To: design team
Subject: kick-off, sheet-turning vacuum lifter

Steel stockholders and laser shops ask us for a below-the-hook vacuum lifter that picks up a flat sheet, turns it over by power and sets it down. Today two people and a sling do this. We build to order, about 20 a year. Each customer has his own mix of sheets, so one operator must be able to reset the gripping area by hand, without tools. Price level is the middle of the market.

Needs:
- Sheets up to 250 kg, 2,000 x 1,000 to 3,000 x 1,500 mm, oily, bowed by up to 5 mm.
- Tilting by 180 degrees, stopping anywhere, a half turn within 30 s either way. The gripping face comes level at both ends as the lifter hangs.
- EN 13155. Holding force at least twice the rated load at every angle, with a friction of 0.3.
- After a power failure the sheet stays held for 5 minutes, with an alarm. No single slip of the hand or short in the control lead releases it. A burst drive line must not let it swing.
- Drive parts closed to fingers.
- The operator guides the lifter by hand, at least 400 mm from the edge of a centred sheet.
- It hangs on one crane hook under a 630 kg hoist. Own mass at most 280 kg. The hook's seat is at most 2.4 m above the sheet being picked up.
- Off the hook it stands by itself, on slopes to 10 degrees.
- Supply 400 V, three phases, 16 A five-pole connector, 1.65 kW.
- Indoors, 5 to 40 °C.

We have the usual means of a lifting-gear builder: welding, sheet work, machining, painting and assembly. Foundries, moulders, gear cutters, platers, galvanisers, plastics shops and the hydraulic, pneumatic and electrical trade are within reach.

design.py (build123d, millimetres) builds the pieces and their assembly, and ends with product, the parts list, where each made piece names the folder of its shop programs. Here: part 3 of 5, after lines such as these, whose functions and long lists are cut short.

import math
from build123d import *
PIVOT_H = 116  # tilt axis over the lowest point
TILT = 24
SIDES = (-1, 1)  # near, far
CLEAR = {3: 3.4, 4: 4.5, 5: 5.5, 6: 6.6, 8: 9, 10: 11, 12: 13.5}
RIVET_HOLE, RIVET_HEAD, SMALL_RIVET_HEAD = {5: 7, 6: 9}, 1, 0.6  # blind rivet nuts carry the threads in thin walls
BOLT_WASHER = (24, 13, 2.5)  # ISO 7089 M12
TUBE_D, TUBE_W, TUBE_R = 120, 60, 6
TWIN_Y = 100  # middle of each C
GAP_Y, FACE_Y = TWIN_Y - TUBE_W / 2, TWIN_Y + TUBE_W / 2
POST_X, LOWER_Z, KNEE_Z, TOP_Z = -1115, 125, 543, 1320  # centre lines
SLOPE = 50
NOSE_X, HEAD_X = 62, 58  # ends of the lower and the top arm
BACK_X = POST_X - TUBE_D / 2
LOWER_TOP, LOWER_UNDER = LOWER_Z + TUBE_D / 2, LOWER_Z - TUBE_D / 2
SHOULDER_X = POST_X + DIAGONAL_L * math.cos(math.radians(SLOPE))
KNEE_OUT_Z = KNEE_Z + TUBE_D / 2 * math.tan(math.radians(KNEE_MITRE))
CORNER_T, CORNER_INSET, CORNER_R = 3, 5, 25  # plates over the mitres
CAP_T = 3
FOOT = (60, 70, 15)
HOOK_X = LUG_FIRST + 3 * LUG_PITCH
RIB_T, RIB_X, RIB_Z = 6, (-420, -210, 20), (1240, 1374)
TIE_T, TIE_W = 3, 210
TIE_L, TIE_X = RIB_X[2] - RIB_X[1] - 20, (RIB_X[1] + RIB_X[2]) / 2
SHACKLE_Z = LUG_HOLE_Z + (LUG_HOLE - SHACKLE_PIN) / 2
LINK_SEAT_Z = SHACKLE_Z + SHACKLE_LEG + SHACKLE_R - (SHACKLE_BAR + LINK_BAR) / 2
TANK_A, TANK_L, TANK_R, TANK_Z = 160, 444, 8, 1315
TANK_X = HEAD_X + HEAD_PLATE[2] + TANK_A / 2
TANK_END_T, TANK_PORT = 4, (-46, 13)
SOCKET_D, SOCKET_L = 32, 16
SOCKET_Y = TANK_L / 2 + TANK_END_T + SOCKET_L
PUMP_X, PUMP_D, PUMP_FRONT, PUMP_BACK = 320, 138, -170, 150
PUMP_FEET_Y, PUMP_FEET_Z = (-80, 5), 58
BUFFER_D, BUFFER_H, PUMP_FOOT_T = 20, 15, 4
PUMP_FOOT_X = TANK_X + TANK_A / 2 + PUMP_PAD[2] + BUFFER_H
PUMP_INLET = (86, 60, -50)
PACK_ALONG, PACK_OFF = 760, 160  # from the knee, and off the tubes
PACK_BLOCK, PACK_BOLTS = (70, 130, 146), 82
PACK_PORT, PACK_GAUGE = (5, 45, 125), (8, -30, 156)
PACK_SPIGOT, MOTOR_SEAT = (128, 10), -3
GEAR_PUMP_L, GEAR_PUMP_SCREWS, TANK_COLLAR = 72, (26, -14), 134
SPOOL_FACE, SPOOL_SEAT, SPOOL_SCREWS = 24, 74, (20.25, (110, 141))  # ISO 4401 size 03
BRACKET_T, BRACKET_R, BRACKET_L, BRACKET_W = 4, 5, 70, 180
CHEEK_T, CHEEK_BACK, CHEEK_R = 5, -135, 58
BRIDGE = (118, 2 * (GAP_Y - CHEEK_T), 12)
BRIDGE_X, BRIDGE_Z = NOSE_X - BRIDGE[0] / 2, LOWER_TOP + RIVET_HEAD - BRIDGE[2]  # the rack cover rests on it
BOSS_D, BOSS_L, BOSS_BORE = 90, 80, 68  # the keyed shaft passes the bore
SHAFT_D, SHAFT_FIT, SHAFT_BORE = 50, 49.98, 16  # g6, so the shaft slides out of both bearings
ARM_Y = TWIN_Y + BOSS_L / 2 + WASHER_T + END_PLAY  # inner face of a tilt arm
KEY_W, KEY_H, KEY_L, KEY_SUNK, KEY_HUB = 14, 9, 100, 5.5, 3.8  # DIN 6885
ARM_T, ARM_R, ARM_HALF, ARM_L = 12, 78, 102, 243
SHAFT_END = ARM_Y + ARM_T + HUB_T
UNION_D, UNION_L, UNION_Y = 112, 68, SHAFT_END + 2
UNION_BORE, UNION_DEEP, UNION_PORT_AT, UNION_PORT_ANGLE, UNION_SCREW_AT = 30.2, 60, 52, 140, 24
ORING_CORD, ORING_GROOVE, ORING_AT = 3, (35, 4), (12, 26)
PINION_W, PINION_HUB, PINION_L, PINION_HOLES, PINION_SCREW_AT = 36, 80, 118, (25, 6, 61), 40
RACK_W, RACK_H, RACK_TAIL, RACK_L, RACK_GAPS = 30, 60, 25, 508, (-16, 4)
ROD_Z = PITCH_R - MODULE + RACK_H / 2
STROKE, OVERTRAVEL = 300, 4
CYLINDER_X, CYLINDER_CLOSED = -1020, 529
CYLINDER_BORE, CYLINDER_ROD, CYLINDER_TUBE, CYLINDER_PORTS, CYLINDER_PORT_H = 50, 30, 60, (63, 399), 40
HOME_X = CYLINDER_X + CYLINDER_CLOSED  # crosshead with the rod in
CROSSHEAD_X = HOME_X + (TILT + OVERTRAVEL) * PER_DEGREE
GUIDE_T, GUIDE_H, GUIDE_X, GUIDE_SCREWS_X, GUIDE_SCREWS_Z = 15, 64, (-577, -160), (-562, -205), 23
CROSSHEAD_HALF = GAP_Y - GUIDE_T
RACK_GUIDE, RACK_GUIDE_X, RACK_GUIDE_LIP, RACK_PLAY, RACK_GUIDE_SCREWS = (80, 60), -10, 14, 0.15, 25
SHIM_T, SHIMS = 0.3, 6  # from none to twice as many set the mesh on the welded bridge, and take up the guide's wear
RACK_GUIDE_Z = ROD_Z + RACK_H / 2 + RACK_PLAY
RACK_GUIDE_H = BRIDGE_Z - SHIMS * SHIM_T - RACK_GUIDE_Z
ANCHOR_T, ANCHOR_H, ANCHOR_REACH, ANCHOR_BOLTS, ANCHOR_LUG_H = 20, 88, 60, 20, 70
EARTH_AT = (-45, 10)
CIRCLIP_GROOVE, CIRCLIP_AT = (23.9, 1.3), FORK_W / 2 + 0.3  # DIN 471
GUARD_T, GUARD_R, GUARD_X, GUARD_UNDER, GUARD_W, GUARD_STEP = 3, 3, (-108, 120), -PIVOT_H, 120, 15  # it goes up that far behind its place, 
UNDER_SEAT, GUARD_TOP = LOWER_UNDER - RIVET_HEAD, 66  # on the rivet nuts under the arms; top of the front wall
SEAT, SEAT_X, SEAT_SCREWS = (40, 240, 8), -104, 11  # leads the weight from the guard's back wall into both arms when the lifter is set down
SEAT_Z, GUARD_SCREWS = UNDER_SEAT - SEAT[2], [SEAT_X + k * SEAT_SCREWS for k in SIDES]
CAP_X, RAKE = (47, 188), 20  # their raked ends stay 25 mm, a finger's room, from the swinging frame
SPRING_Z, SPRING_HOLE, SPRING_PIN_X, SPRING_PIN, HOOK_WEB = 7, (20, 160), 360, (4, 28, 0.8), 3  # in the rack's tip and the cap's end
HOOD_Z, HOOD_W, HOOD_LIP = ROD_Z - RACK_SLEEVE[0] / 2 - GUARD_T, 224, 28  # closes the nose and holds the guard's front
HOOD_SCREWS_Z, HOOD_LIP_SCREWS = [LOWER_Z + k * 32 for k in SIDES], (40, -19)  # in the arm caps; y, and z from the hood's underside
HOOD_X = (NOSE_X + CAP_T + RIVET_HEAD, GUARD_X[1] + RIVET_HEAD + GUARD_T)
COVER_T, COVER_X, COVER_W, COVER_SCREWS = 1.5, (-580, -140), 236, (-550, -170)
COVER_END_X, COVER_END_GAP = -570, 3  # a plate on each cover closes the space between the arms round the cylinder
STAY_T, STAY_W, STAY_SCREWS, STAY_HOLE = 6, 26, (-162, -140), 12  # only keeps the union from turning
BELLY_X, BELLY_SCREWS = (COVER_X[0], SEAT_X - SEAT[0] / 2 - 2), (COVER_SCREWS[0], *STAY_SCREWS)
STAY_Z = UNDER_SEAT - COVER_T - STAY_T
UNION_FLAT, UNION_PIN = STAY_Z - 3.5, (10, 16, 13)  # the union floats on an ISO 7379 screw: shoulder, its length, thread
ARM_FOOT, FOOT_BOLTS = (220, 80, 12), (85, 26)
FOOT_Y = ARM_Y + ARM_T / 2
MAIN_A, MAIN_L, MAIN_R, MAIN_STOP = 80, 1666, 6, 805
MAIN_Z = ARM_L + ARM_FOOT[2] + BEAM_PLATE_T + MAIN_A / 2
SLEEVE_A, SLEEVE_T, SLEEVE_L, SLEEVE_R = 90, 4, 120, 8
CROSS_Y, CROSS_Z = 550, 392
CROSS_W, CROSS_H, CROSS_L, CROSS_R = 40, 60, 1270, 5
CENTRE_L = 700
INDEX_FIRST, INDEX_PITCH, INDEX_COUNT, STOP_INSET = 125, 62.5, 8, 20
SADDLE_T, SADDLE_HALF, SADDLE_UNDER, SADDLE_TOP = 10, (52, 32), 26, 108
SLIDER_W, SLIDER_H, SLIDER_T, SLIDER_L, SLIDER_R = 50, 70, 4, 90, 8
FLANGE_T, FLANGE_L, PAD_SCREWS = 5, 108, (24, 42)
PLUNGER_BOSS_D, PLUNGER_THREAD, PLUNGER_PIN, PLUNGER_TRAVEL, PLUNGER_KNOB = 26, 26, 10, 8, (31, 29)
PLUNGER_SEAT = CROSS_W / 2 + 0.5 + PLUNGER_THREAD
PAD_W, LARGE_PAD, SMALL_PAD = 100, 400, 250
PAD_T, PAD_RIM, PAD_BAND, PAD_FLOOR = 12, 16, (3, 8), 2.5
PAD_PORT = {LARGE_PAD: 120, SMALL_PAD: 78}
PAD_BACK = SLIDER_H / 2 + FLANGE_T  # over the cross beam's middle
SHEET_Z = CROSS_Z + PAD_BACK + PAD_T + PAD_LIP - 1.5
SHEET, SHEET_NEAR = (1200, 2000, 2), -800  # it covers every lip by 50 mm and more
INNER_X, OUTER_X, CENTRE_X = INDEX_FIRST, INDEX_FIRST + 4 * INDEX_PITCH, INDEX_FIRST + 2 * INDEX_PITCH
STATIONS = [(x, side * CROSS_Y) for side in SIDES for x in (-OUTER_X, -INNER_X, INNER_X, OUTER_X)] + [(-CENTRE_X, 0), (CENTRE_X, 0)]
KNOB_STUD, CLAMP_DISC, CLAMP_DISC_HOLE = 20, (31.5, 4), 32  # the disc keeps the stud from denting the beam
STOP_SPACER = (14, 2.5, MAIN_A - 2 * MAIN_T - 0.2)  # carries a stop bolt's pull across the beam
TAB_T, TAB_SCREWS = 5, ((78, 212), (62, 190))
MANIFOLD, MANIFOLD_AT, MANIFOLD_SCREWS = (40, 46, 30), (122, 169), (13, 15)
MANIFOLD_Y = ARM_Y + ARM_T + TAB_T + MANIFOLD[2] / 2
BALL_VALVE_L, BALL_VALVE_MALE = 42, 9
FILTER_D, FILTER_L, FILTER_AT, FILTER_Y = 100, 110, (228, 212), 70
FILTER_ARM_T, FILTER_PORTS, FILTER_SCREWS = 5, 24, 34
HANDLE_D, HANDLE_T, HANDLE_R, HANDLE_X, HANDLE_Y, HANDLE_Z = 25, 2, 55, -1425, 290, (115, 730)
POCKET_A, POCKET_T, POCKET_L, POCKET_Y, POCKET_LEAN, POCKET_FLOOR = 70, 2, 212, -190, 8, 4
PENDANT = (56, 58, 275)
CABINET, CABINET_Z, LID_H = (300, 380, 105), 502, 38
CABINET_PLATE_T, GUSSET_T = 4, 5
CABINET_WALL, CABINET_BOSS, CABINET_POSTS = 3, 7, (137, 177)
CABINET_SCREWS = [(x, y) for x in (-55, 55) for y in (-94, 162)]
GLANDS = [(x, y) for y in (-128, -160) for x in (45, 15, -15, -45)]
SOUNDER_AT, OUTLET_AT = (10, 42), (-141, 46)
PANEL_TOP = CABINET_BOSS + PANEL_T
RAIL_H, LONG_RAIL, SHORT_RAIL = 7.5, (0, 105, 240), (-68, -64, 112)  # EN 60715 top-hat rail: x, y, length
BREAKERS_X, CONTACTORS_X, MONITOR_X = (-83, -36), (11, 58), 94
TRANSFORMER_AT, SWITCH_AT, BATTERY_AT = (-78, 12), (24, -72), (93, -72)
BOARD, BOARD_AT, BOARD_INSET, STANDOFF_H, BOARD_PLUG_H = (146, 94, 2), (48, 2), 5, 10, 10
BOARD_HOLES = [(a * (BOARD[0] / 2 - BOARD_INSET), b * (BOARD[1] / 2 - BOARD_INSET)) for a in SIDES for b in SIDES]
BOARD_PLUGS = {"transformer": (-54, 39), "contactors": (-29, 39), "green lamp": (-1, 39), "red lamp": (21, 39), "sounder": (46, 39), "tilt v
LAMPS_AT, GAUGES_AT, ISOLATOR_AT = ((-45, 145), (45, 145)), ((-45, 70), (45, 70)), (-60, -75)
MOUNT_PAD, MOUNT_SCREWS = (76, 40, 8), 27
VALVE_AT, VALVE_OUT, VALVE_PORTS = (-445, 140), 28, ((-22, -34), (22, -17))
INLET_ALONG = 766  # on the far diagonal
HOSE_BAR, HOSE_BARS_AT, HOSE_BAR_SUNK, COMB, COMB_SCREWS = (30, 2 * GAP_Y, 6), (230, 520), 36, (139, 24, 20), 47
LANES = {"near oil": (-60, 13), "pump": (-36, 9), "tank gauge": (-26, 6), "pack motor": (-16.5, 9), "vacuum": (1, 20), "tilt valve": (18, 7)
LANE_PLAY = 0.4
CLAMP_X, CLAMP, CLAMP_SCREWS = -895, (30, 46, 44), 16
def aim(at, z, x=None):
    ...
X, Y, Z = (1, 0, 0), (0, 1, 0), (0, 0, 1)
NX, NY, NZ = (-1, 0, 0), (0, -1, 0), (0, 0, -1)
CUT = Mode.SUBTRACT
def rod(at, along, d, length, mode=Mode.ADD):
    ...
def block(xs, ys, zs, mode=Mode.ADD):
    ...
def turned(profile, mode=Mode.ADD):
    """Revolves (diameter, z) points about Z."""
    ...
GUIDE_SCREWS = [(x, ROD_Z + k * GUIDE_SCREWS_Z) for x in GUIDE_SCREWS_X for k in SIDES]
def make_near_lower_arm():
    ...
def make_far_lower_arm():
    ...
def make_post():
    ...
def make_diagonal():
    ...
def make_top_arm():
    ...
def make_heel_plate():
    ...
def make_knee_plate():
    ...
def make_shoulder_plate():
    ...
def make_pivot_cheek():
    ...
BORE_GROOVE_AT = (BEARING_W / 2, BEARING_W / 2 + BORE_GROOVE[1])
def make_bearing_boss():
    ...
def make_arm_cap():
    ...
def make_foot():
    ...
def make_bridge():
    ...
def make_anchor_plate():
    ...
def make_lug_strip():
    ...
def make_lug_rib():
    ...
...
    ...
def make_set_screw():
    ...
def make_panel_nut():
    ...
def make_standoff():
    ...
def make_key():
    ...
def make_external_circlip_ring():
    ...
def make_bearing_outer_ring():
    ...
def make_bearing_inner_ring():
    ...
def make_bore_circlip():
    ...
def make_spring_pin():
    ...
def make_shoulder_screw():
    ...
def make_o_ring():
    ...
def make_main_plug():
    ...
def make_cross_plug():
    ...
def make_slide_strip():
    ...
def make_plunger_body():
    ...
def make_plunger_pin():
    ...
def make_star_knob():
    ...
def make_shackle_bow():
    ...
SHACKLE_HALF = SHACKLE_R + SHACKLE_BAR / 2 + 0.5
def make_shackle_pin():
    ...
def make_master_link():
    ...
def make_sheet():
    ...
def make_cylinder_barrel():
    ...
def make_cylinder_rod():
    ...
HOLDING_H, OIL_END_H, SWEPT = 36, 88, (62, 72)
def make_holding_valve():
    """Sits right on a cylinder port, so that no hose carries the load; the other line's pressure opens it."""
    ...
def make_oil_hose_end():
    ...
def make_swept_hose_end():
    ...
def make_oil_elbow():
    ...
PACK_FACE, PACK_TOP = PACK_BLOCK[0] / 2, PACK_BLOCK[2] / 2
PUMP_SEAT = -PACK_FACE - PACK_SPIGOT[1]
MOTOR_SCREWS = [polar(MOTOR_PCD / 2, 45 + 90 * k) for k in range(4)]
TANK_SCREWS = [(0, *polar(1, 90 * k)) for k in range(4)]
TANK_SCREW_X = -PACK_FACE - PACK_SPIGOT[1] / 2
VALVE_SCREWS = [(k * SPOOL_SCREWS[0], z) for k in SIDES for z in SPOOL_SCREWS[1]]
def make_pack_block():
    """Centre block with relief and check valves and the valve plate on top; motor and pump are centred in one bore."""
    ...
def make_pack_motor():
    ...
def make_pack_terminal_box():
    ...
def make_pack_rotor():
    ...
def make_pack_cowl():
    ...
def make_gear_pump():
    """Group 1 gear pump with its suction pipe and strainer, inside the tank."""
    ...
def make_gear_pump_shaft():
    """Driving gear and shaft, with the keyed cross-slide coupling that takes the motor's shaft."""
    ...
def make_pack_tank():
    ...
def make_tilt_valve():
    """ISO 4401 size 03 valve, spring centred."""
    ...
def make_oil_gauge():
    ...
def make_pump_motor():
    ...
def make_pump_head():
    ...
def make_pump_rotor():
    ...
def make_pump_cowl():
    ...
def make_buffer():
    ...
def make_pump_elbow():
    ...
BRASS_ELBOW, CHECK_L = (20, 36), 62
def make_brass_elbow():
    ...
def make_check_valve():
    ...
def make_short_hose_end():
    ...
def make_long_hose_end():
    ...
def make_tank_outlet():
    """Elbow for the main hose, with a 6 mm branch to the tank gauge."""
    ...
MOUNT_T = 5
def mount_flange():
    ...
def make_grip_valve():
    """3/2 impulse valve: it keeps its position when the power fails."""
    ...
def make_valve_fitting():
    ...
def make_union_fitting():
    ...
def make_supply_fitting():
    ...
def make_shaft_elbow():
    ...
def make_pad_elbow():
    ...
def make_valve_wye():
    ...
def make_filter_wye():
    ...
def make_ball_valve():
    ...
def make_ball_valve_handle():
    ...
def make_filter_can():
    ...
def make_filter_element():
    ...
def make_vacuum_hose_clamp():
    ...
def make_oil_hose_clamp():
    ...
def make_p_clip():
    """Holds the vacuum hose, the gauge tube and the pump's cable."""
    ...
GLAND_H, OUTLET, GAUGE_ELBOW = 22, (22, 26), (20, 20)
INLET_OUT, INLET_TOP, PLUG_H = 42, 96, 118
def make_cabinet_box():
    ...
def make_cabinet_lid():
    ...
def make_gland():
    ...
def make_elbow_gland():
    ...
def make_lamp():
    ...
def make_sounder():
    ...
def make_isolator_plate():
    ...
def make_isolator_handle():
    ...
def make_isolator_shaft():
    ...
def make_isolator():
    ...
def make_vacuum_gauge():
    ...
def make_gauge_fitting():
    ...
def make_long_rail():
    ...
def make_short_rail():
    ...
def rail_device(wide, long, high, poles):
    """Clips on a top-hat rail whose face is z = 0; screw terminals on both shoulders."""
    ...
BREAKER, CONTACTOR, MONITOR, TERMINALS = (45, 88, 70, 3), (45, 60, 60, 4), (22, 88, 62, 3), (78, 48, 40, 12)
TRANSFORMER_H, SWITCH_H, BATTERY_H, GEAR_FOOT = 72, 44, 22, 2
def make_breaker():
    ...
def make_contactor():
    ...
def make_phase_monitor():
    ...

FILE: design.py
def make_terminal_row():
    return rail_device(*TERMINALS)


def make_transformer():
    with BuildPart() as transformer:
        block((-40, 40), (-38, 38), (0, GEAR_FOOT))
        block((-42, 42), (-18, 18), (GEAR_FOOT, TRANSFORMER_H))
        block((-26, 26), (-33, 33), (14, TRANSFORMER_H - 12))
        block((-14, 14), (-14, 14), (TRANSFORMER_H, TRANSFORMER_H + 8))  # bridge rectifier
        with Locations((-34, -32), (34, 32)):
            Hole(CLEAR[4] / 2)
    return transformer.part


def footed_box(wide, high):
    with BuildPart() as box:
        block((-8, 8), (-27, 27), (0, GEAR_FOOT))
        block((-wide / 2, wide / 2), (-15, 15), (0, high))
        with GridLocations(0, 42, 1, 2):
            Hole(CLEAR[4] / 2)
    return box.part


def make_vacuum_switch():
    return footed_box(40, SWITCH_H)


def make_battery():
    return footed_box(56, BATTERY_H)


def make_earth_lug():
    with BuildPart() as lug:
        rod((0, 0, 0), Z, 12, 1)
        block((-2.5, 2.5), (0, 18), (0, 1))
        block((-2.5, 2.5), (11, 20), (0, 5))
        Hole(3.2)
    return lug.part


def make_inlet():
    with BuildPart() as inlet:
        mount_flange()
        block((-19, 19), (-34, 34), (0, 12))
        block((-34, 34), (14, 60), (8, 76))
        block((-19, 19), (-44, 14), (8, 66))
        rod((0, 60, INLET_OUT), Y, 62, INLET_TOP - 60)
        rod((0, INLET_TOP, INLET_OUT), NY, 54, 32, CUT)
        rod((19, -28, INLET_OUT), X, 22, 20)
    return inlet.part


def make_supply_plug():
    with BuildPart() as plug:
        turned([(0, -32), (53, -32), (54.02, -30), (54.02, 0), (64, 0), (64, 20), (56, 26), (52, 80), (30, 96), (22, PLUG_H), (0, PLUG_H)])
    return plug.part


PENDANT_BUTTONS = range(26, 187, 32)  # release, grip, tilt empty, down, up, release: it takes both hands to release
PENDANT_STOP, PENDANT_BOOT = 243, 28


def make_pendant():
    deep, wide, high = PENDANT
    with BuildPart() as body:
        block((-deep / 2, deep / 2), (-wide / 2, wide / 2), (0, high))
        fillet(body.edges(), 8)
        turned([(0, high), (26, high), (13, high + PENDANT_BOOT), (0, high + PENDANT_BOOT)])
    return body.part


def make_pendant_button():
    """The cap lies below its collar, so nothing flat can press it."""
    with BuildPart() as button:
        turned([(0, 0), (28, 0), (28, 6), (24, 6), (23, 2), (21, 2), (20, 3.5), (0, 3.5)])
    return button.part


def make_stop_button():
    with BuildPart() as button:
        turned([(0, 0), (26, 0), (26, 8), (18, 8), (18, 12), (36, 13), (36, 19), (24, 24), (0, 25)])
    return button.part


# ---------------------------------------------------------------- places
C = Pos(0, 0, PIVOT_H)  # the C frame
FRAME = C * Rot(0, TILT, 0)  # the suction frame
BACK = C * Pos(BACK_X, 0, KNEE_OUT_Z) * Rot(0, -SLOPE, 0)  # the back of the diagonal
PACK = BACK * Pos(PACK_ALONG, 0, PACK_OFF)
PUMP = C * Pos(PUMP_X, 0, TANK_Z)
BOX = C * aim((BACK_X - CABINET_PLATE_T, 0, CABINET_Z), NX, NY)
LID = BOX * Pos(0, 0, CABINET[2] + LID_H)
MAIN_SWITCH = LID * Pos(*ISOLATOR_AT)
PANEL = BOX * Pos(0, 0, PANEL_TOP)
VALVE_PAD = C * aim((VALVE_AT[0], -FACE_Y, VALVE_AT[1]), NY, X)
VALVE = VALVE_PAD * Pos(0, 0, MOUNT_PAD[2])
INLET_PAD = aim((BACK * Pos(INLET_ALONG, FACE_Y, -TUBE_D / 2)).position, Y, NX)
INLET = INLET_PAD * Pos(0, 0, MOUNT_PAD[2])
POCKET_AT = C * Pos(HANDLE_X, POCKET_Y, HANDLE_Z[0]) * Rot(0, POCKET_LEAN, 0) * Pos(0, 0, HANDLE_D / 2)
PENDANT_AT = POCKET_AT * Pos(4, 0, POCKET_FLOOR)
CYLINDER = C * Pos(CYLINDER_X, 0, ROD_Z)
CROSSHEAD = C * Pos(CROSSHEAD_X, 0, ROD_Z)
BOSSES = [C * aim((0, k * TWIN_Y, 0), (0, k, 0), X) for k in SIDES]
RACK_GUIDE_AT = C * Pos(RACK_GUIDE_X, 0, RACK_GUIDE_Z)
CAP_END = C * Pos(CAP_X[1], 0, ROD_Z) * Rot(0, -RAKE, 0) * aim((0, 0, 0), X, Y)
SHACKLE = C * Pos(HOOK_X, 0, SHACKLE_Z)
ANCHOR = CYLINDER * aim((-ANCHOR_REACH, 0, 0), NX, NY)
UNION = C * aim((0, -UNION_Y, 0), NY, X)
FILTER = FRAME * aim((FILTER_AT[0], FILTER_Y, FILTER_AT[1]), NY, X)
TANK = C * Pos(TANK_X, 0, TANK_Z)
TIE = C * aim((TIE_X, 0, TOP_Z - TUBE_D / 2 - TIE_T), NZ, NX)
SOCKETS = [TANK * aim((TANK_PORT[0], k * SOCKET_Y, TANK_PORT[1]), (0, k, 0), X) for k in SIDES]
CHECK = SOCKETS[0] * aim((BRASS_ELBOW[1], 0, BRASS_ELBOW[0]), X)
TANK_OUTLET = SOCKETS[1] * Rot(0, 0, 180)
PUMP_PORT = PUMP * aim(PUMP_INLET, X, NY)
OIL_PORTS = [CYLINDER * Pos(x, 0, CYLINDER_PORT_H) for x in CYLINDER_PORTS]
OIL_ELBOWS = [PACK * Pos(PACK_PORT[0], k * PACK_PORT[1], PACK_PORT[2]) * Rot(0, 20, 0) * aim((0, 0, 0), (0, k, 0), X) for k in SIDES]
MANIFOLDS = [FRAME * aim((MANIFOLD_AT[0], k * MANIFOLD_Y, MANIFOLD_AT[1]), (0, k, 0), (-k, 0, 0)) for k in SIDES]
BALL_VALVES = [FRAME * aim((MANIFOLD_AT[0] + j * (MANIFOLD[0] / 2 + BALL_VALVE_L / 2 - BALL_VALVE_MALE), k * MANIFOLD_Y, MANIFOLD_AT[1]), NZ, (j, 0, 0)) for k in SIDES for j in SIDES]
WYES = [place * aim((BALL_VALVE_L / 2, 0, 0), X, Z) for place in BALL_VALVES]
SLIDERS = [FRAME * Pos(x, y, CROSS_Z) * Rot(0, 0, 180 * (x < 0)) for x, y in STATIONS]
PLUNGERS = [place * aim((0, -PLUNGER_SEAT, 0), NY, X) for place in SLIDERS]
PADS = [FRAME * Pos(x, y, CROSS_Z + PAD_BACK) * Rot(0, 0, 180 * (y > 0 if y else x < 0)) for x, y in STATIONS]  # ports toward the middle
PAD_ELBOWS = [place * aim((0, PAD_PORT[LARGE_PAD if y else SMALL_PAD], 0), NZ, Y) for place, (x, y) in zip(PADS, STATIONS)]
KNOBS = [FRAME * aim((-MAIN_A / 2 - CLAMP_DISC[1] - KNOB_STUD, k * CROSS_Y, MAIN_Z), NX) for k in SIDES]
BEAMS = [(-CROSS_Y, CROSS_L, SLEEVE_A), (CROSS_Y, CROSS_L, SLEEVE_A), (0, CENTRE_L, MAIN_A)]  # y, length, width between its saddles
HOSE_BARS = [BACK * Pos(along, 0, -HOSE_BAR_SUNK) for along in HOSE_BARS_AT]
CLAMPS = [C * Pos(CLAMP_X, k * TWIN_Y, LOWER_TOP + RIVET_HEAD) for k in SIDES]
HOOD = C * Pos(sum(HOOD_X) / 2, 0, HOOD_Z)
TOP_NUTS = [C * Pos(x, k * TWIN_Y, LOWER_TOP) for x in COVER_SCREWS for k in SIDES] + [C * Pos(CLAMP_X, k * TWIN_Y + j * CLAMP_SCREWS, LOWER_TOP) for j in SIDES for k in SIDES]
UNDER_NUTS = [C * aim((x, k * TWIN_Y, LOWER_UNDER), NZ) for x in (*BELLY_SCREWS, *GUARD_SCREWS) for k in SIDES]
HOOD_NUTS = [C * aim((NOSE_X + CAP_T, k * TWIN_Y, z), X) for z in HOOD_SCREWS_Z for k in SIDES] + [C * aim((GUARD_X[1], k * HOOD_LIP_SCREWS[0], HOOD_Z + HOOD_LIP_SCREWS[1]), X) for k in SIDES]
STOP_NUTS = [FRAME * aim((j * (long / 2 - STOP_INSET), y + j * CROSS_W / 2, CROSS_Z), (0, j, 0)) for y, long, _ in BEAMS for j in SIDES]
ANCHOR_SEATS = [ANCHOR * Pos(0, k * ANCHOR_BOLTS, ANCHOR_T) for k in SIDES]
FOOT_SEATS = [FRAME * Pos(x, k * FOOT_Y + y, MAIN_Z - MAIN_A / 2) for k in SIDES for x, y in FOOT_SCREWS]
BUFFERS = [C * aim((PUMP_FOOT_X - BUFFER_H, y, TANK_Z + k * PUMP_FEET_Z), X) for y in PUMP_FEET_Y for k in SIDES]
GEAR = {name: PANEL * Pos(x, LONG_RAIL[1], RAIL_H) for name, x in zip(("pump breaker", "pack breaker", "pack contactor", "pump contactor", "monitor"), (*BREAKERS_X, *CONTACTORS_X, MONITOR_X))}
TERMINAL_ROW = PANEL * Pos(*SHORT_RAIL[:2], RAIL_H)
BOARD_PLACE = PANEL * Pos(*BOARD_AT, STANDOFF_H)


def upright(y):
    """For pieces drawn in side view: their y points up, their z to the viewer."""
    return aim((0, y, 0), NY, X)


def across(x, y, z):
    """For pieces drawn as seen along x: their x lies along y, their y points up."""
    return aim((x, y, z), X, Y)


if __name__ == "__main__":
    post, diagonal, top_arm, screw_sleeve = make_post(), make_diagonal(), make_top_arm(), make_screw_sleeve()
    heel, knee, shoulder, cheek, boss = make_heel_plate(), make_knee_plate(), make_shoulder_plate(), make_pivot_cheek(), make_bearing_boss()
    arm_cap, foot, rib, tank_end, socket, pump_pad, mount_pad = make_arm_cap(), make_foot(), make_lug_rib(), make_tank_end(), make_tank_socket(), make_pump_pad(), make_mount_pad()
    hose_bar, comb, gusset, upper_stay, lower_stay = make_hose_bar(), make_hose_comb(), make_gusset(), make_upper_stay(), make_lower_stay()
    outer_ring, inner_ring, bore_circlip, washer, hub, tilt_arm, arm_foot = make_bearing_outer_ring(), make_bearing_inner_ring(), make_bore_circlip(), make_thrust_washer(), make_hub(), make_tilt_arm(), make_arm_foot()
    guide, roller, circlip, guard_side, shim, o_ring = make_guide_bar(), make_roller(), make_external_circlip_ring(), make_guard_side(), make_guide_shim(), make_o_ring()
    beam_plate, sleeve, saddle, cross_beam, main_plug, cross_plug, knob = make_beam_plate(), make_beam_sleeve(), make_saddle(), make_cross_beam(), make_main_plug(), make_cross_plug(), make_star_knob()
    slider, slide_strip, flange, plunger_boss, plunger_body, plunger_pin = make_slider(), make_slide_strip(), make_slider_flange(), make_plunger_boss(), make_plunger_body(), make_plunger_pin()
    large_plate, small_plate, large_rubber, small_rubber = make_large_pad_plate(), make_small_pad_plate(), make_large_pad_rubber(), make_small_pad_rubber()
    tab, manifold, ball_valve, valve_handle, valve_wye, pad_elbow, supply_fitting = make_manifold_tab(), make_manifold(), make_ball_valve(), make_ball_valve_handle(), make_valve_wye(), make_pad_elbow(), make_supply_fitting()
    shaft_elbow, holding_valve, oil_elbow, buffer, p_clip = make_shaft_elbow(), make_holding_valve(), make_oil_elbow(), make_buffer(), make_p_clip()
    gland, lamp, gauge, gauge_fitting, panel_nut, breaker, contactor, standoff, button = make_gland(), make_lamp(), make_vacuum_gauge(), make_gauge_fitting(), make_panel_nut(), make_breaker(), make_contactor(), make_standoff(), make_pendant_button()
    m3x6, m5x30, m5x35, m5x45, m5x60, m6x12, m6x16, m6x25 = (cap_screw(*size) for size in ((3, 6), (5, 30), (5, 35), (5, 45), (5, 60), (6, 12), (6, 16), (6, 25)))
    m6x50, m8x30, m8x90, m10x25 = (cap_screw(*size) for size in ((6, 50), (8, 30), (8, 90), (10, 25)))

    b4x8, b5x10, b5x16, b5x25, b6x16, b6x70 = (button_screw(*size) for size in ((4, 8), (5, 10), (5, 16), (5, 25), (6, 16), (6, 70)))
    h8x16, h8x90, h10x20, h12x25, h12x40 = (hex_bolt(*size) for size in ((8, 16), (8, 90), (10, 20), (12, 25), (12, 40)))
    nut6, nut8, rivet5, rivet6, bolt_washer, clamp_disc, stop_spacer = lock_nut(6), lock_nut(8), rivet_nut(5), rivet_nut(6), make_bolt_washer(), make_clamp_disc(), make_stop_spacer()
    corner_y = FACE_Y + CORNER_T / 2

    assembly = Compound(children=[
        C * upright(-TWIN_Y) * Pos(POST_X, LOWER_Z) * make_near_lower_arm(),  # Near lower arm-1
        C * upright(TWIN_Y) * Pos(POST_X, LOWER_Z) * make_far_lower_arm(),  # Far lower arm-1
        *[C * upright(k * TWIN_Y) * Pos(POST_X, LOWER_Z) * Rot(0, 0, 90) * post for k in SIDES],  # Post
        *[C * upright(k * TWIN_Y) * Pos(POST_X, KNEE_Z) * Rot(0, 0, SLOPE) * diagonal for k in SIDES],  # Diagonal
        *[C * upright(k * TWIN_Y) * Pos(SHOULDER_X, TOP_Z) * top_arm for k in SIDES],  # Top arm
        *[C * upright(k * corner_y) * Pos(POST_X, LOWER_Z) * heel for k in SIDES],  # Heel plate
        *[C * upright(k * corner_y) * Pos(POST_X, KNEE_Z) * knee for k in SIDES],  # Knee plate
        *[C * upright(k * corner_y) * Pos(SHOULDER_X, TOP_Z) * shoulder for k in SIDES],  # Shoulder plate
        *[C * upright(k * (TWIN_Y + j * (TUBE_W + CHEEK_T) / 2)) * cheek for k in SIDES for j in SIDES],  # Pivot cheek
        *[place * boss for place in BOSSES],  # Bearing boss
        *[C * across(NOSE_X, k * TWIN_Y, LOWER_Z) * arm_cap for k in SIDES],  # Arm cap
        *[C * Pos(BACK_X + FOOT[0] / 2 + 2, k * TWIN_Y, LOWER_UNDER - FOOT[2]) * foot for k in SIDES],  # Foot
        C * Pos(BRIDGE_X, 0, BRIDGE_Z) * make_bridge(),  # Bridge-1
        ANCHOR * make_anchor_plate(),  # Anchor plate-1
        *[C * across(x, 0, 0) * rib for x in RIB_X],  # Lug rib
        C * upright(0) * make_lug_strip(),  # Lug strip-1
        C * Pos(TIE_X, 0, TOP_Z - TUBE_D / 2 - TIE_T) * make_tie_plate(),  # Tie plate-1
        C * across(HEAD_X, 0, TOP_Z) * make_head_plate(),  # Head plate-1
        TANK * Rot(0, 0, 90) * make_tank_tube(),  # Tank tube-1
        *[TANK * upright(y) * tank_end for y in (-TANK_L / 2, TANK_L / 2 + TANK_END_T)],  # Tank end
        *[place * Pos(0, 0, -SOCKET_L) * socket for place in SOCKETS],  # Tank socket
        *[TANK * across(TANK_A / 2, y, 0) * pump_pad for y in PUMP_FEET_Y],  # Pump pad
        *[place * mount_pad for place in (VALVE_PAD, INLET_PAD)],  # Mount pad
        *[place * Pos(0, 0, -HOSE_BAR[2]) * hose_bar for place in HOSE_BARS],  # Hose bar
        BOX * Pos(0, 0, -CABINET_PLATE_T) * make_cabinet_plate(),  # Cabinet plate-1
        *[C * upright(k * TWIN_Y) * Pos(BACK_X, KNEE_OUT_Z) * gusset for k in SIDES],  # Gusset
        BACK * Pos(PACK_ALONG, 0, 0) * Rot(0, 0, 90) * make_pack_bracket(),  # Pack bracket-1
        *[C * upright(k * TWIN_Y) * Pos(HANDLE_X, HANDLE_Z[0]) * lower_stay for k in SIDES],  # Lower stay
        *[C * upright(k * TWIN_Y) * Pos(HANDLE_X, HANDLE_Z[1]) * upper_stay for k in SIDES],  # Upper stay
        C * across(HANDLE_X, 0, HANDLE_Z[0]) * make_handle_loop(),  # Handle loop-1
        POCKET_AT * make_pocket_floor(),  # Pocket floor-1
        POCKET_AT * Pos(0, 0, POCKET_FLOOR) * Rot(0, -90, 0) * make_pendant_pocket(),  # Pendant pocket-1

        SHACKLE * Rot(0, 0, 180) * make_shackle_bow(),  # Shackle bow-1
        SHACKLE * aim((0, SHACKLE_HALF, 0), Y, X) * make_shackle_pin(),  # Shackle pin-1
        C * Pos(HOOK_X, 0, LINK_SEAT_Z) * make_master_link(),  # Master link-1

        CYLINDER * make_cylinder_barrel(),  # Cylinder barrel-1
        CROSSHEAD * Pos(-CYLINDER_CLOSED, 0, 0) * make_cylinder_rod(),  # Cylinder rod-1
        CYLINDER * make_anchor_lug(),  # Anchor lug-1
        CYLINDER * upright(0) * make_anchor_pin(),  # Anchor pin-1
        *[CYLINDER * aim((0, k * (CIRCLIP_AT + 0.05), 0), (0, k, 0), X) * circlip for k in SIDES],  # Circlip
        *[place * bolt_washer for place in ANCHOR_SEATS + FOOT_SEATS],  # Bolt washer
        *[place * Pos(0, 0, BOLT_WASHER[2]) * h12x40 for place in ANCHOR_SEATS],  # Anchor bolt
        CROSSHEAD * make_rack(),  # Rack-1
        CROSSHEAD * upright(0) * make_crosshead_pin(),  # Crosshead pin-1
        *[CROSSHEAD * aim((0, k * (CROSSHEAD_HALF + 0.6), 0), (0, k, 0)) * roller for k in SIDES],  # Roller
        *[C * upright(k * (GAP_Y - GUIDE_T / 2)) * Pos(0, ROD_Z) * guide for k in SIDES],  # Guide bar
        *[C * aim((x, k * FACE_Y, z), (0, -k, 0)) * screw_sleeve for k in SIDES for x, z in GUIDE_SCREWS],  # Screw sleeve
        *[C * aim((x, k * FACE_Y, z), (0, k, 0)) * b6x70 for k in SIDES for x, z in GUIDE_SCREWS],  # Guide screw
        RACK_GUIDE_AT * make_rack_guide(),  # Rack guide-1
        *[RACK_GUIDE_AT * Pos(0, 0, RACK_GUIDE_H + n * SHIM_T) * shim for n in range(SHIMS)],  # Guide shim
        *[C * Pos(RACK_GUIDE_X + k * RACK_GUIDE_SCREWS, 0, BRIDGE_Z + BRIDGE[2]) * m8x30 for k in SIDES],  # Bridge screw
        *[place * outer_ring for place in BOSSES],  # Bearing outer ring
        *[place * inner_ring for place in BOSSES],  # Bearing inner ring
        *[place * Pos(0, 0, BORE_GROOVE_AT[0] + 0.05) * bore_circlip for place in BOSSES],  # Bore circlip
        *[place * Pos(0, 0, BOSS_L / 2) * washer for place in BOSSES],  # Thrust washer
        C * make_guard_wrap(),  # Guard wrap-1
        *[C * upright(k * (GUARD_W + GUARD_T) / 2) * guard_side for k in SIDES],  # Guard side
        C * Pos(SEAT_X, 0, SEAT_Z) * make_guard_seat(),  # Guard seat-1
        *[place * rivet5 for place in TOP_NUTS + UNDER_NUTS + HOOD_NUTS],  # Rivet nut
        *[place * Pos(0, 0, RIVET_HEAD + SEAT[2]) * b5x25 for place in UNDER_NUTS[6:]],  # Guard screw
        HOOD * make_guard_hood(),  # Guard hood-1
        *[place * Pos(0, 0, RIVET_HEAD + GUARD_T) * b5x16 for place in HOOD_NUTS],  # Hood screw
        C * upright(0) * Pos(0, ROD_Z) * make_rack_sleeve(),  # Rack sleeve-1
        C * upright(0) * Pos(0, ROD_Z) * make_rack_cap(),  # Rack cap-1
        CAP_END * make_cap_end(),  # Cap end-1
        C * aim((SPRING_X[0], 0, ROD_Z + SPRING_Z), X, Z) * make_cap_spring(),  # Cap spring-1
        CROSSHEAD * aim((SPRING_PIN_X, -SPRING_PIN[1] / 2, SPRING_Z), NY, Z) * make_spring_pin(),  # Spring pin-1
        C * Pos(sum(BELLY_X) / 2, 0, UNDER_SEAT - COVER_T) * make_belly_cover(),  # Belly cover-1
        C * across(COVER_END_X, 0, ROD_Z) * Rot(0, 0, 180) * make_belly_cover_end(),  # Belly cover end-1
        *[UNDER_NUTS[n] * Pos(0, 0, RIVET_HEAD + COVER_T) * b5x16 for n in (0, 1, 3, 5)],  # Belly screw
        *[C * aim((x, -TWIN_Y, STAY_Z), NZ) * b5x25 for x in STAY_SCREWS],  # Stay screw
        C * Pos(0, 0, LOWER_TOP + RIVET_HEAD) * make_rack_cover(),  # Rack cover-1
        C * across(COVER_END_X, 0, ROD_Z) * make_rack_cover_end(),  # Rack cover end-1
        *[place * Pos(0, 0, RIVET_HEAD + COVER_T) * b5x16 for place in TOP_NUTS[:4]],  # Cover screw
        UNION * make_union_body(),  # Union body-1
        *[UNION * Pos(0, 0, z) * o_ring for z in ORING_AT],  # O-ring
        C * Pos(0, 0, STAY_Z) * make_union_stay(),  # Union stay-1
        UNION * aim((0, UNION_FLAT, UNION_SCREW_AT), Y) * make_shoulder_screw(),  # Union screw-1
        UNION * aim(UNION_PORT, UNION_PORT_WAY) * make_union_fitting(),  # Union fitting-1

        FRAME * upright(0) * make_tilt_shaft(),  # Tilt shaft-1
        FRAME * aim((SHAFT_D / 2 - KEY_SUNK, 0, 0), X, Y) * make_key(),  # Key-1
        FRAME * upright(0) * make_pinion(),  # Pinion-1
        FRAME * aim((-SHAFT_FIT / 2 - 12, -PINION_SCREW_AT, 0), NX) * make_set_screw(),  # Set screw-1
        *[FRAME * upright(k * FOOT_Y) * tilt_arm for k in SIDES],  # Tilt arm
        *[FRAME * Pos(0, k * FOOT_Y, ARM_L) * arm_foot for k in SIDES],  # Arm foot
        *[FRAME * aim((0, k * (ARM_Y + ARM_T), 0), (0, k, 0), X) * hub for k in SIDES],  # Hub
        *[FRAME * aim((x, k * SHAFT_END, z), (0, k, 0)) * m10x25 for k in SIDES for x, z in HUB_SCREWS],  # Hub screw
        FRAME * Pos(0, 0, MAIN_Z) * Rot(0, 0, 90) * make_main_beam(),  # Main beam-1
        *[FRAME * Pos(0, k * FOOT_Y, ARM_L + ARM_FOOT[2]) * beam_plate for k in SIDES],  # Beam plate
        *[place * Pos(0, 0, BOLT_WASHER[2]) * h12x25 for place in FOOT_SEATS],  # Foot bolt
        *[FRAME * aim((MAIN_A / 2, k * MAIN_STOP, MAIN_Z), X, Y) * h8x90 for k in SIDES],  # Stop bolt
        *[FRAME * aim((-MAIN_A / 2, k * MAIN_STOP, MAIN_Z), NX, Y) * nut8 for k in SIDES],  # Stop nut
        *[FRAME * aim((-STOP_SPACER[2] / 2, k * MAIN_STOP, MAIN_Z), X) * stop_spacer for k in SIDES],  # Stop spacer
        *[FRAME * aim((0, k * MAIN_L / 2, MAIN_Z), (0, k, 0), X) * main_plug for k in SIDES],  # Main plug
        *[FRAME * Pos(0, k * CROSS_Y, MAIN_Z) * Rot(0, 0, 90) * sleeve for k in SIDES],  # Beam sleeve
        *[FRAME * across(j * (wide + SADDLE_T) / 2, y, MAIN_Z) * saddle for y, _, wide in BEAMS for j in SIDES],  # Saddle
        *[FRAME * Pos(0, k * CROSS_Y, CROSS_Z) * cross_beam for k in SIDES],  # Cross beam
        FRAME * Pos(0, 0, CROSS_Z) * make_centre_beam(),  # Centre beam-1
        *[place * Pos(0, 0, -KNOB_STUD - CLAMP_DISC[1]) * clamp_disc for place in KNOBS],  # Clamp disc
        *[place * knob for place in KNOBS],  # Star knob
        *[FRAME * aim((j * long / 2, y, CROSS_Z), (j, 0, 0), Y) * cross_plug for y, long, _ in BEAMS for j in SIDES],  # Cross plug
        *[place * rivet6 for place in STOP_NUTS],  # Stop rivet nut
        *[place * Pos(0, 0, SMALL_RIVET_HEAD) * m6x16 for place in STOP_NUTS],  # Stop screw
        *[place * slider for place in SLIDERS],  # Slider
        *[place * aim((0, 0, k * (SLIDER_H / 2 - SLIDER_T)), (0, 0, -k), X) * slide_strip for place in SLIDERS for k in SIDES],  # Slide strip
        *[place * Pos(0, 0, SLIDER_H / 2) * flange for place in SLIDERS],  # Slider flange
        *[place * Pos(0, 0, -PLUNGER_BOSS_L) * plunger_boss for place in PLUNGERS],  # Plunger boss
        *[place * plunger_body for place in PLUNGERS],  # Plunger body
        *[place * plunger_pin for place in PLUNGERS],  # Plunger pin
        *[place * large_plate for place in PADS[:8]],  # Large pad plate
        *[place * small_plate for place in PADS[8:]],  # Small pad plate
        *[place * Pos(0, 0, PAD_T) * large_rubber for place in PADS[:8]],  # Large pad rubber
        *[place * Pos(0, 0, PAD_T) * small_rubber for place in PADS[8:]],  # Small pad rubber
        *[place * aim((x, y, -FLANGE_T), NZ) * m6x16 for place in PADS for x, y in PAD_SCREW_PLACES],  # Pad screw
        *[place * pad_elbow for place in PAD_ELBOWS + [m * aim((0, 0, MANIFOLD[2] / 2), Z, Y) for m in MANIFOLDS]],  # Tube elbow
        *[FRAME * upright(k * (ARM_Y + ARM_T + TAB_T / 2)) * tab for k in SIDES],  # Manifold tab
        *[FRAME * aim((x, k * (ARM_Y + ARM_T + TAB_T), z), (0, k, 0), X) * h8x16 for k in SIDES for x, z in TAB_SCREWS],  # Tab bolt
        *[place * manifold for place in MANIFOLDS],  # Manifold
        *[place * Pos(j * MANIFOLD_SCREWS[0], MANIFOLD_SCREWS[1], MANIFOLD[2] / 2) * m5x35 for place in MANIFOLDS for j in SIDES],  # Manifold screw
        *[place * aim((0, MANIFOLD_TOP, 0), Y) * supply_fitting for place in MANIFOLDS],  # Supply fitting
        *[place * ball_valve for place in BALL_VALVES],  # Ball valve
        *[place * valve_handle for place in BALL_VALVES],  # Valve handle
        *[place * valve_wye for place in WYES],  # Valve wye
        FRAME * upright(FILTER_Y + FILTER_ARM_T / 2) * make_filter_arm(),  # Filter arm-1
        FILTER * make_filter_can(),  # Filter can-1
        FILTER * make_filter_element(),  # Filter element-1
        *[FILTER * aim((0, k * FILTER_SCREWS, -FILTER_ARM_T), NZ, X) * h8x16 for k in SIDES],  # Filter bolt
        FILTER * aim((FILTER_PORTS, 0, 0), NZ, Y) * make_filter_wye(),  # Filter wye-1
        *[place * shaft_elbow for place in (FRAME * aim((0, SHAFT_END, 0), Y, X), FILTER * aim((-FILTER_PORTS, 0, 0), NZ, NY))],  # Main elbow
        FRAME * Pos(0, SHEET_NEAR + SHEET[1] / 2, SHEET_Z) * make_sheet(),  # Sheet-1

        PACK * make_pack_block(),  # Pack block-1
        PACK * make_pack_motor(),  # Pack motor-1
        PACK * make_pack_rotor(),  # Pack rotor-1
        PACK * make_pack_terminal_box(),  # Pack terminal box-1
        PACK * aim((PACK_FACE + 170, 0, 0), X) * make_pack_cowl(),  # Pack cowl-1
        *[PACK * aim((MOTOR_SEAT, y, z), NX) * m6x50 for y, z in MOTOR_SCREWS],  # Motor screw
        PACK * make_gear_pump(),  # Gear pump-1
        PACK * make_gear_pump_shaft(),  # Gear pump shaft-1
        *[PACK * aim((PUMP_SEAT - GEAR_PUMP_L, k * GEAR_PUMP_SCREWS[0], GEAR_PUMP_SCREWS[1]), NX) * m8x90 for k in SIDES],  # Gear pump screw
        PACK * aim((-PACK_FACE, 0, 0), NX, NY) * make_pack_tank(),  # Oil tank-1
        *[PACK * aim((TANK_SCREW_X, 0, 0), out) * Pos(0, 0, TANK_COLLAR / 2) * b5x10 for out in TANK_SCREWS],  # Tank screw
        PACK * make_tilt_valve(),  # Tilt valve-1
        *[PACK * aim((SPOOL_SEAT, y, z), X) * m5x60 for y, z in VALVE_SCREWS],  # Valve screw
        PACK * Pos(*PACK_GAUGE) * make_oil_gauge(),  # Oil gauge-1
        *[PACK * aim((0, k * PACK_BOLTS / 2, -PACK_TOP - BRACKET_T), NZ) * h10x20 for k in SIDES],  # Pack bolt
        *[place * oil_elbow for place in OIL_ELBOWS],  # Oil elbow
        *[place * Rot(0, 0, 180 * n) * holding_valve for n, place in enumerate(OIL_PORTS)],  # Holding valve
        OIL_PORTS[0] * Pos(0, 0, HOLDING_H) * make_oil_hose_end(),  # Oil hose end-1
        OIL_PORTS[1] * Pos(0, 0, HOLDING_H) * Rot(0, 0, 180) * make_swept_hose_end(),  # Swept hose end-1
        *[place * across(0, 0, COMB[1] / 2) * comb for place in HOSE_BARS],  # Hose comb
        *[place * Pos(0, k * COMB_SCREWS, COMB[1]) * m5x30 for place in HOSE_BARS for k in SIDES],  # Comb screw
        CLAMPS[0] * make_vacuum_hose_clamp(),  # Vacuum hose clamp-1
        CLAMPS[1] * make_oil_hose_clamp(),  # Oil hose clamp-1
        *[place * Pos(0, k * CLAMP_SCREWS, CLAMP[2]) * m5x60 for place in CLAMPS for k in SIDES],  # Clamp screw
        *[TIE * Pos(x, y) * p_clip for x, y in CLIP_SCREWS],  # Hose clip
        *[TIE * Pos(x, y, 2) * b6x16 for x, y in CLIP_SCREWS],  # Clip screw
        *[TIE * aim((x, y, -TIE_T), NZ) * nut6 for x, y in CLIP_SCREWS],  # Clip nut

        PUMP * make_pump_motor(),  # Pump motor-1
        PUMP * make_pump_head(),  # Pump head-1
        PUMP * make_pump_rotor(),  # Pump rotor-1
        PUMP * aim((0, PUMP_FRONT + 68, 0), NY, X) * make_pump_cowl(),  # Pump cowl-1
        *[place * buffer for place in BUFFERS],  # Buffer
        *[place * Pos(0, 0, BUFFER_H + PUMP_FOOT_T) * nut6 for place in BUFFERS],  # Pump nut
        PUMP_PORT * make_pump_elbow(),  # Pump elbow-1
        SOCKETS[0] * make_brass_elbow(),  # Brass elbow-1
        CHECK * make_check_valve(),  # Check valve-1
        CHECK * Pos(0, 0, CHECK_L) * make_short_hose_end(),  # Short hose end-1
        TANK_OUTLET * make_tank_outlet(),  # Tank outlet-1
        VALVE * make_grip_valve(),  # Grip valve-1
        VALVE * aim((*VALVE_PORTS[0], VALVE_OUT), NX) * make_long_hose_end(),  # Long hose end-1
        VALVE * aim((*VALVE_PORTS[1], VALVE_OUT), X) * make_valve_fitting(),  # Valve fitting-1
        *[place * Pos(k * MOUNT_SCREWS, 0, MOUNT_T) * m6x12 for place in (VALVE, INLET) for k in SIDES],  # Mount screw

        INLET * make_inlet(),  # Supply inlet-1
        INLET * aim((0, INLET_TOP, INLET_OUT), Y) * make_supply_plug(),  # Supply plug-1
        BOX * make_cabinet_box(),  # Cabinet box-1
        BOX * Pos(0, 0, CABINET[2]) * make_cabinet_lid(),  # Cabinet lid-1
        *[LID * Pos(a * CABINET_POSTS[0], b * CABINET_POSTS[1], -6) * m5x45 for a in SIDES for b in SIDES],  # Lid screw
        BOX * Pos(0, 0, CABINET_BOSS) * make_mounting_panel(),  # Mounting panel-1
        *[PANEL * Pos(x, y) * m6x25 for x, y in CABINET_SCREWS],  # Cabinet screw
        *[BOX * aim((x, y, -CABINET_PLATE_T), NZ) * nut6 for x, y in CABINET_SCREWS],  # Cabinet nut
        *[BOX * aim((x, y, 0), NZ, Y) * gland for x, y in GLANDS],  # Gland
        BOX * aim((CABINET[0] / 2, *OUTLET_AT), X, NY) * make_elbow_gland(),  # Elbow gland-1
        BOX * aim((CABINET[0] / 2, *SOUNDER_AT), X) * make_sounder(),  # Sounder-1
        LID * Pos(*LAMPS_AT[0]) * lamp,  # Green lamp-1
        LID * Pos(*LAMPS_AT[1]) * lamp,  # Red lamp-1
        *[place * panel_nut for place in [LID * aim((x, y, -CABINET_WALL), NZ) for x, y in LAMPS_AT] + [BOX * aim((CABINET[0] / 2 - CABINET_WALL, *SOUNDER_AT), NX)]],  # Panel nut
        MAIN_SWITCH * make_isolator(),  # Isolator-1
        MAIN_SWITCH * make_isolator_shaft(),  # Isolator shaft-1
        MAIN_SWITCH * make_isolator_plate(),  # Isolator plate-1
        MAIN_SWITCH * make_isolator_handle(),  # Isolator handle-1
        *[LID * Pos(x, y) * gauge for x, y in GAUGES_AT],  # Vacuum gauge
        *[LID * aim((x, y, -CABINET_WALL), NZ, NY) * gauge_fitting for x, y in GAUGES_AT],  # Gauge fitting
        PANEL * Pos(*LONG_RAIL[:2]) * make_long_rail(),  # Long rail-1
        PANEL * Pos(*SHORT_RAIL[:2]) * make_short_rail(),  # Short rail-1
        *[PANEL * Pos(x, y, 1) * b4x8 for x, y in RAIL_SCREWS],  # Rail screw
        *[GEAR[name] * breaker for name in ("pump breaker", "pack breaker")],  # Motor breaker
        *[GEAR[name] * contactor for name in ("pack contactor", "pump contactor")],  # Contactor
        GEAR["monitor"] * make_phase_monitor(),  # Phase monitor-1
        TERMINAL_ROW * make_terminal_row(),  # Terminal row-1
        PANEL * Pos(*TRANSFORMER_AT) * make_transformer(),  # Transformer-1
        PANEL * Pos(*SWITCH_AT) * make_vacuum_switch(),  # Vacuum switch-1
        PANEL * Pos(*BATTERY_AT) * make_battery(),  # Alarm battery-1
        *[PANEL * Pos(x, y, GEAR_FOOT) * b4x8 for x, y in GEAR_SCREWS],  # Gear screw
        *[PANEL * Pos(x, y) * standoff for x, y in STANDOFFS],  # Standoff
        BOARD_PLACE * make_control_board(),  # Control board-1
        *[BOARD_PLACE * Pos(x, y, BOARD[2]) * m3x6 for x, y in BOARD_HOLES],  # Board screw
        ANCHOR * Pos(*EARTH_AT, ANCHOR_T) * make_earth_lug(),  # Earth lug-1
        ANCHOR * Pos(*EARTH_AT, ANCHOR_T + 1) * m6x12,  # Earth screw-1
        PENDANT_AT * make_pendant(),  # Pendant-1
        *[PENDANT_AT * aim((-PENDANT[0] / 2, 0, z), NX) * button for z in PENDANT_BUTTONS],  # Pendant button
        PENDANT_AT * aim((-PENDANT[0] / 2, 0, PENDANT_STOP), NX) * make_stop_button(),  # Emergency stop-1
    ])


# ---------------------------------------------------------------- product
def spot(place, x=0, y=0, z=0):
    return [round(v, 3) for v in (place * Pos(x, y, z)).position]


def way(place, direction):
    return [round(v, 6) for v in (place * Pos(*direction)).position - place.position]


def copies(piece, *numbers):
    return [f"{piece}-{n}" for n in numbers]


def every(piece, count, first=1):
    return copies(piece, *range(first, first + count))


def made(finish, material, *names):
    return {name: {"folder": name.lower().replace(" ", "_"), "material": material, "finish": finish} for name in names}

def thread(is_male, size, at, along, deep):
    return {"male": is_male, "d": size[0], "pitch": size[1], "from": list(at), "to": [a + deep * b for a, b in zip(at, along)]}


def stud(size, deep):
    return thread(True, size, (0, 0, 0), NZ, deep)


def port(size, at, along, deep):
    return thread(False, size, at, along, deep)


def bought(name, material, finish, grams, *threads, **more):
    return {"bought": name, "material": material, "finish": finish, "grams": grams, **({"threads": list(threads)} if threads else {}), **more}


def put(names, direction=None, travel=150, place=C, **more):
    step = {"put": [names] if isinstance(names, str) else names, **more}
    return {**step, "from": way(place, direction), "travel": travel} if direction else step


def group(name, *steps):
    return {"group": name, "steps": list(steps)}


def welds(first, *others):
    return [[first, other, "weld"] for other in others]


def route(d, finish, corners, radius=None):
    """A cable or hose through rounded corners; a body's name among the corners holds for those after it."""
    body, points = "C frame", []
    for corner in corners:
        if isinstance(corner, str):
            body = corner
        else:
            points.append((body, Vector(corner)))
    legs = [b - a for (_, a), (_, b) in zip(points, points[1:])]
    turns = [0, *(math.tan(math.radians(a.get_angle(b)) / 2) for a, b in zip(legs, legs[1:])), 0]
    room = [0.98 * leg.length / max(a + b, 1e-6) for leg, a, b in zip(legs, turns, turns[1:])]
    stops = [(*points[0], legs[0])]
    for k, (body, at) in enumerate(points[1:-1]):
        reach = min(radius or 3.5 * d, room[k], room[k + 1]) * turns[k + 1]
        stops += [(body, at - legs[k].normalized() * reach, legs[k]), (body, at + legs[k + 1].normalized() * reach, legs[k + 1])]
    stops.append((*points[-1], legs[-1]))
    stops = [a for a, b in zip(stops, stops[1:]) if (b[1] - a[1]).length > 0.5 * d] + stops[-1:]
    return {"d": d, "finish": finish, "through": [[body, [round(v, 2) for v in at], [round(v, 4) for v in along.normalized()]] for body, at, along in stops]}


def coiled(d, finish, start, middle, end, coil, pitch):
    """A coiled cord: straight leads at both ends, and turns of that radius about a curve through middle."""
    axis = Spline(*map(Vector, middle))
    turns, side, stops = round(axis.length / pitch), Vector(0, 1, 0), []
    for k in range(4 * turns + 1):
        along = axis % (k / turns / 4)
        side = (side - along * side.dot(along)).normalized()
        out = [side, along.cross(side), -side, -along.cross(side)][k % 4]
        stops.append((axis @ (k / turns / 4) + out * coil, (along.cross(out) * 2 * math.pi * coil + along * pitch).normalized()))
    stops = [(Vector(start[0]), Vector(start[1])), *stops, *([(Vector(end[0]), Vector(end[1]))] if end else [])]
    return {"d": d, "finish": finish, "through": [["C frame", [round(v, 2) for v in at], [round(v, 3) for v in along]] for at, along in stops]}


def arch(a, b, top, d=4, finish="black rubber"):
    """Wires in the cabinet from one terminal over to another."""
    return route(d, finish, [spot(BOX, *a), spot(BOX, *a[:2], top), spot(BOX, *b[:2], top), spot(BOX, *b)])


def on_c(*points):
    return [spot(C, *p) for p in points]


def on_frame(*points):
    return [spot(FRAME, *p) for p in points]


def lane(name, along):
    return spot(BACK, along, LANES[name][0], (LANES[name][1] + LANE_PLAY) / 2 - HOSE_BAR_SUNK)


def into_cabinet(gland, end, top):
    """From the gap between the posts through a gland and over to a terminal."""
    x, y = GLANDS[gland]
    return [spot(BOX, x, y, -66), spot(BOX, x, y, top), spot(BOX, *end[:2], top), spot(BOX, *end)]


def terminal(name, size, side, pole=0):
    x = (GEAR[name].position - BOX.position).dot(Vector(NY))
    return (x + pole * size[0] / size[3], LONG_RAIL[1] + side * 0.375 * size[1], PANEL_TOP + RAIL_H + size[2] - 14)


def row_terminal(number, side):
    return (SHORT_RAIL[0] + (number - 6.5) * TERMINALS[0] / TERMINALS[3], SHORT_RAIL[1] + side * 0.375 * TERMINALS[1], PANEL_TOP + RAIL_H + TERMINALS[2] - 14)


def plug(name):
    return (BOARD_AT[0] + BOARD_PLUGS[name][0], BOARD_AT[1] + BOARD_PLUGS[name][1], PANEL_TOP + STANDOFF_H + BOARD[2] + BOARD_PLUG_H)


def in_box(*points):
    return [spot(BOX, *p) for p in points]


def down_to(end, level):
    return (*end[:2], level), end


def gauge_mouth(n):
    return (GAUGES_AT[n][0], GAUGES_AT[n][1] - GAUGE_ELBOW[1], GAUGE_LEVEL)


YELLOW, ZINC, BLACK, BLUE_TUBE = "#e8a400 paint", "zinc steel", "black rubber", "#2a78d0 plastic"
S355, S235, CRMO = "structural steel S355", "mild steel S235", "alloy steel 42CrMo4"
CYLINDER_NAME = "hydraulic cylinder 50/30 x 300, fork ends for 25 mm pins, 210 bar"
MOTOR_NAME = "three-phase power pack motor, frame 80, flange B14, 400 V 0.75 kW 1400 rpm"
GEAR_PUMP_NAME = "gear pump group 1, 1.1 cm3, 200 bar, with cross-slide coupling and suction strainer"
PUMP_NAME = "dry rotary vane vacuum pump 10 m3/h, 400 V 0.37 kW"
PLUNGER_NAME = "index plunger M16x1.5, pin 10, travel 8, no rest position"
BALL_VALVE_NAME = "mini ball valve G1/4, male to female, wing handle, 15 bar"
PENDANT_NAME = "pendant station IP65, six shrouded push buttons and emergency stop, 12 V 3 A"
BEARING_NAME = "spherical plain bearing GE 50 UK-2RS, 50 x 75 x 35, sealed, maintenance-free, 220 kN"
ISOLATOR_NAME = "rotary main switch 400 V 16 A, three poles, 90 degrees, 22 mm single-hole mount"
FILTER_NAME = "vacuum inlet filter G1/2, paper element"
NEAR_FAR = ("near", "far")
LOWER_ARMS = ("Near lower arm-1", "Far lower arm-1")
TEN = range(1, len(STATIONS) + 1)
PAD_PLATES, PAD_RUBBERS = (every(f"Large pad {part}", 8) + every(f"Small pad {part}", 2) for part in ("plate", "rubber"))
CARRIERS = ["near beam"] * 4 + ["far beam"] * 4 + ["suction frame"] * 2
RAILS = ["Cross beam-1"] * 4 + ["Cross beam-2"] * 4 + ["Centre beam-1"] * 2
LID_EDGE, GAUGE_LEVEL = 14 - CABINET[0] / 2, CABINET[2] + LID_H - CABINET_WALL - GAUGE_ELBOW[0]


def slider_stops(n):
    """Travel inward and outward of pad n, each with the two copies that meet there."""
    x, y = STATIONS[n - 1]
    beam, half, inner = (n - 1) // 4, x > 0, abs(x) == INNER_X
    _, long, wide = BEAMS[beam]
    other = PAD_RUBBERS[n - 1 + (1 if inner == half else -1)] if y else None
    at_saddle = (wide / 2 + SADDLE_T + SLIDER_L / 2 - abs(x), [f"Slider-{n}", f"Saddle-{2 * beam + 1 + half}"])
    at_screw = (long / 2 - STOP_INSET - SOCKET_HEADS[6][0] / 2 - SLIDER_L / 2 - abs(x), [f"Slider-{n}", f"Stop screw-{2 * beam + 1 + half}"])
    if not y:
        return at_saddle, at_screw
    lips = [PAD_RUBBERS[n - 1], other]
    return (at_saddle, (at_screw[0] - PAD_W, lips)) if inner else ((INNER_X + PAD_W - OUTER_X, lips), at_screw)


def pad_freed(n):
    """What moves first: the pad's plunger, and for an inner pad its neighbour, out to the stop screw."""
    x, freed = STATIONS[n - 1][0], {f"plunger {n}": PLUNGER_TRAVEL}
    if abs(x) == INNER_X:
        outer = n + (1 if x > 0 else -1)
        freed |= {f"plunger {outer}": PLUNGER_TRAVEL, f"pad {outer}": slider_stops(outer)[1][0]}
    return freed


BEAM_TRAVEL = (FOOT_Y + ARM_FOOT[1] / 2 + SLEEVE_L / 2 - CROSS_Y, MAIN_STOP - HEX_HEADS[8][0] / 2 / math.cos(math.pi / 6) - SLEEVE_L / 2 - CROSS_Y)
OUTER_PADS = [n for n in TEN if abs(STATIONS[n - 1][0]) == OUTER_X]
UNLOCKED = {**{f"shut-off {n}": 90 for n in range(1, 5)}, **{f"{side} knob": 360 for side in NEAR_FAR}, **{f"plunger {n}": PLUNGER_TRAVEL for n in OUTER_PADS}}
RACK_TRAVEL = (HOME_X - CROSSHEAD_X, HOME_X + STROKE - CROSSHEAD_X)
CAP_TRAVEL = HOME_X + STROKE + RACK_L - CAP_X[1]


def c_frame(k):
    """A boss and its cheeks are welded and bored as a small fork before they go on the arm."""
    n, out = (k + 3) // 2, (0, k, 0)
    return [
        group(f"fork {n}", put(f"Bearing boss-{n}"), put(f"Pivot cheek-{2 * n}", out), put(f"Pivot cheek-{2 * n - 1}", (0, -k, 0))),
        group(f"{NEAR_FAR[n - 1]} C", put(LOWER_ARMS[n - 1]), put(f"Post-{n}", Z), put(f"Diagonal-{n}", Z), put(f"Top arm-{n}", X), put(f"Arm cap-{n}", X), put(f"Foot-{n}", NZ),
              put([f"Heel plate-{n}", f"Knee plate-{n}", f"Shoulder plate-{n}", f"Mount pad-{n}"], out), put(f"@fork {n}", NZ, 200))]


def bearing_steps(k):
    n, out = (k + 3) // 2, (0, k, 0)
    return [put([f"Bearing outer ring-{n}", f"Bearing inner ring-{n}"], out), put(f"Bore circlip-{n}", out)]


def slide_strips(n):
    return every("Slide strip", 2, 2 * n - 1)


def pad_steps(n):
    return group(
        f"pad {n}", put(f"Slider-{n}"), put(f"Slider flange-{n}", Z, place=FRAME), put(f"Plunger boss-{n}", Z, place=PLUNGERS[n - 1]), put(slide_strips(n), X, 100, FRAME),
        put(PAD_PLATES[n - 1], Z, place=FRAME), put(every("Pad screw", 4, 4 * n - 3), NZ, place=FRAME), put(PAD_RUBBERS[n - 1], Z, place=FRAME))
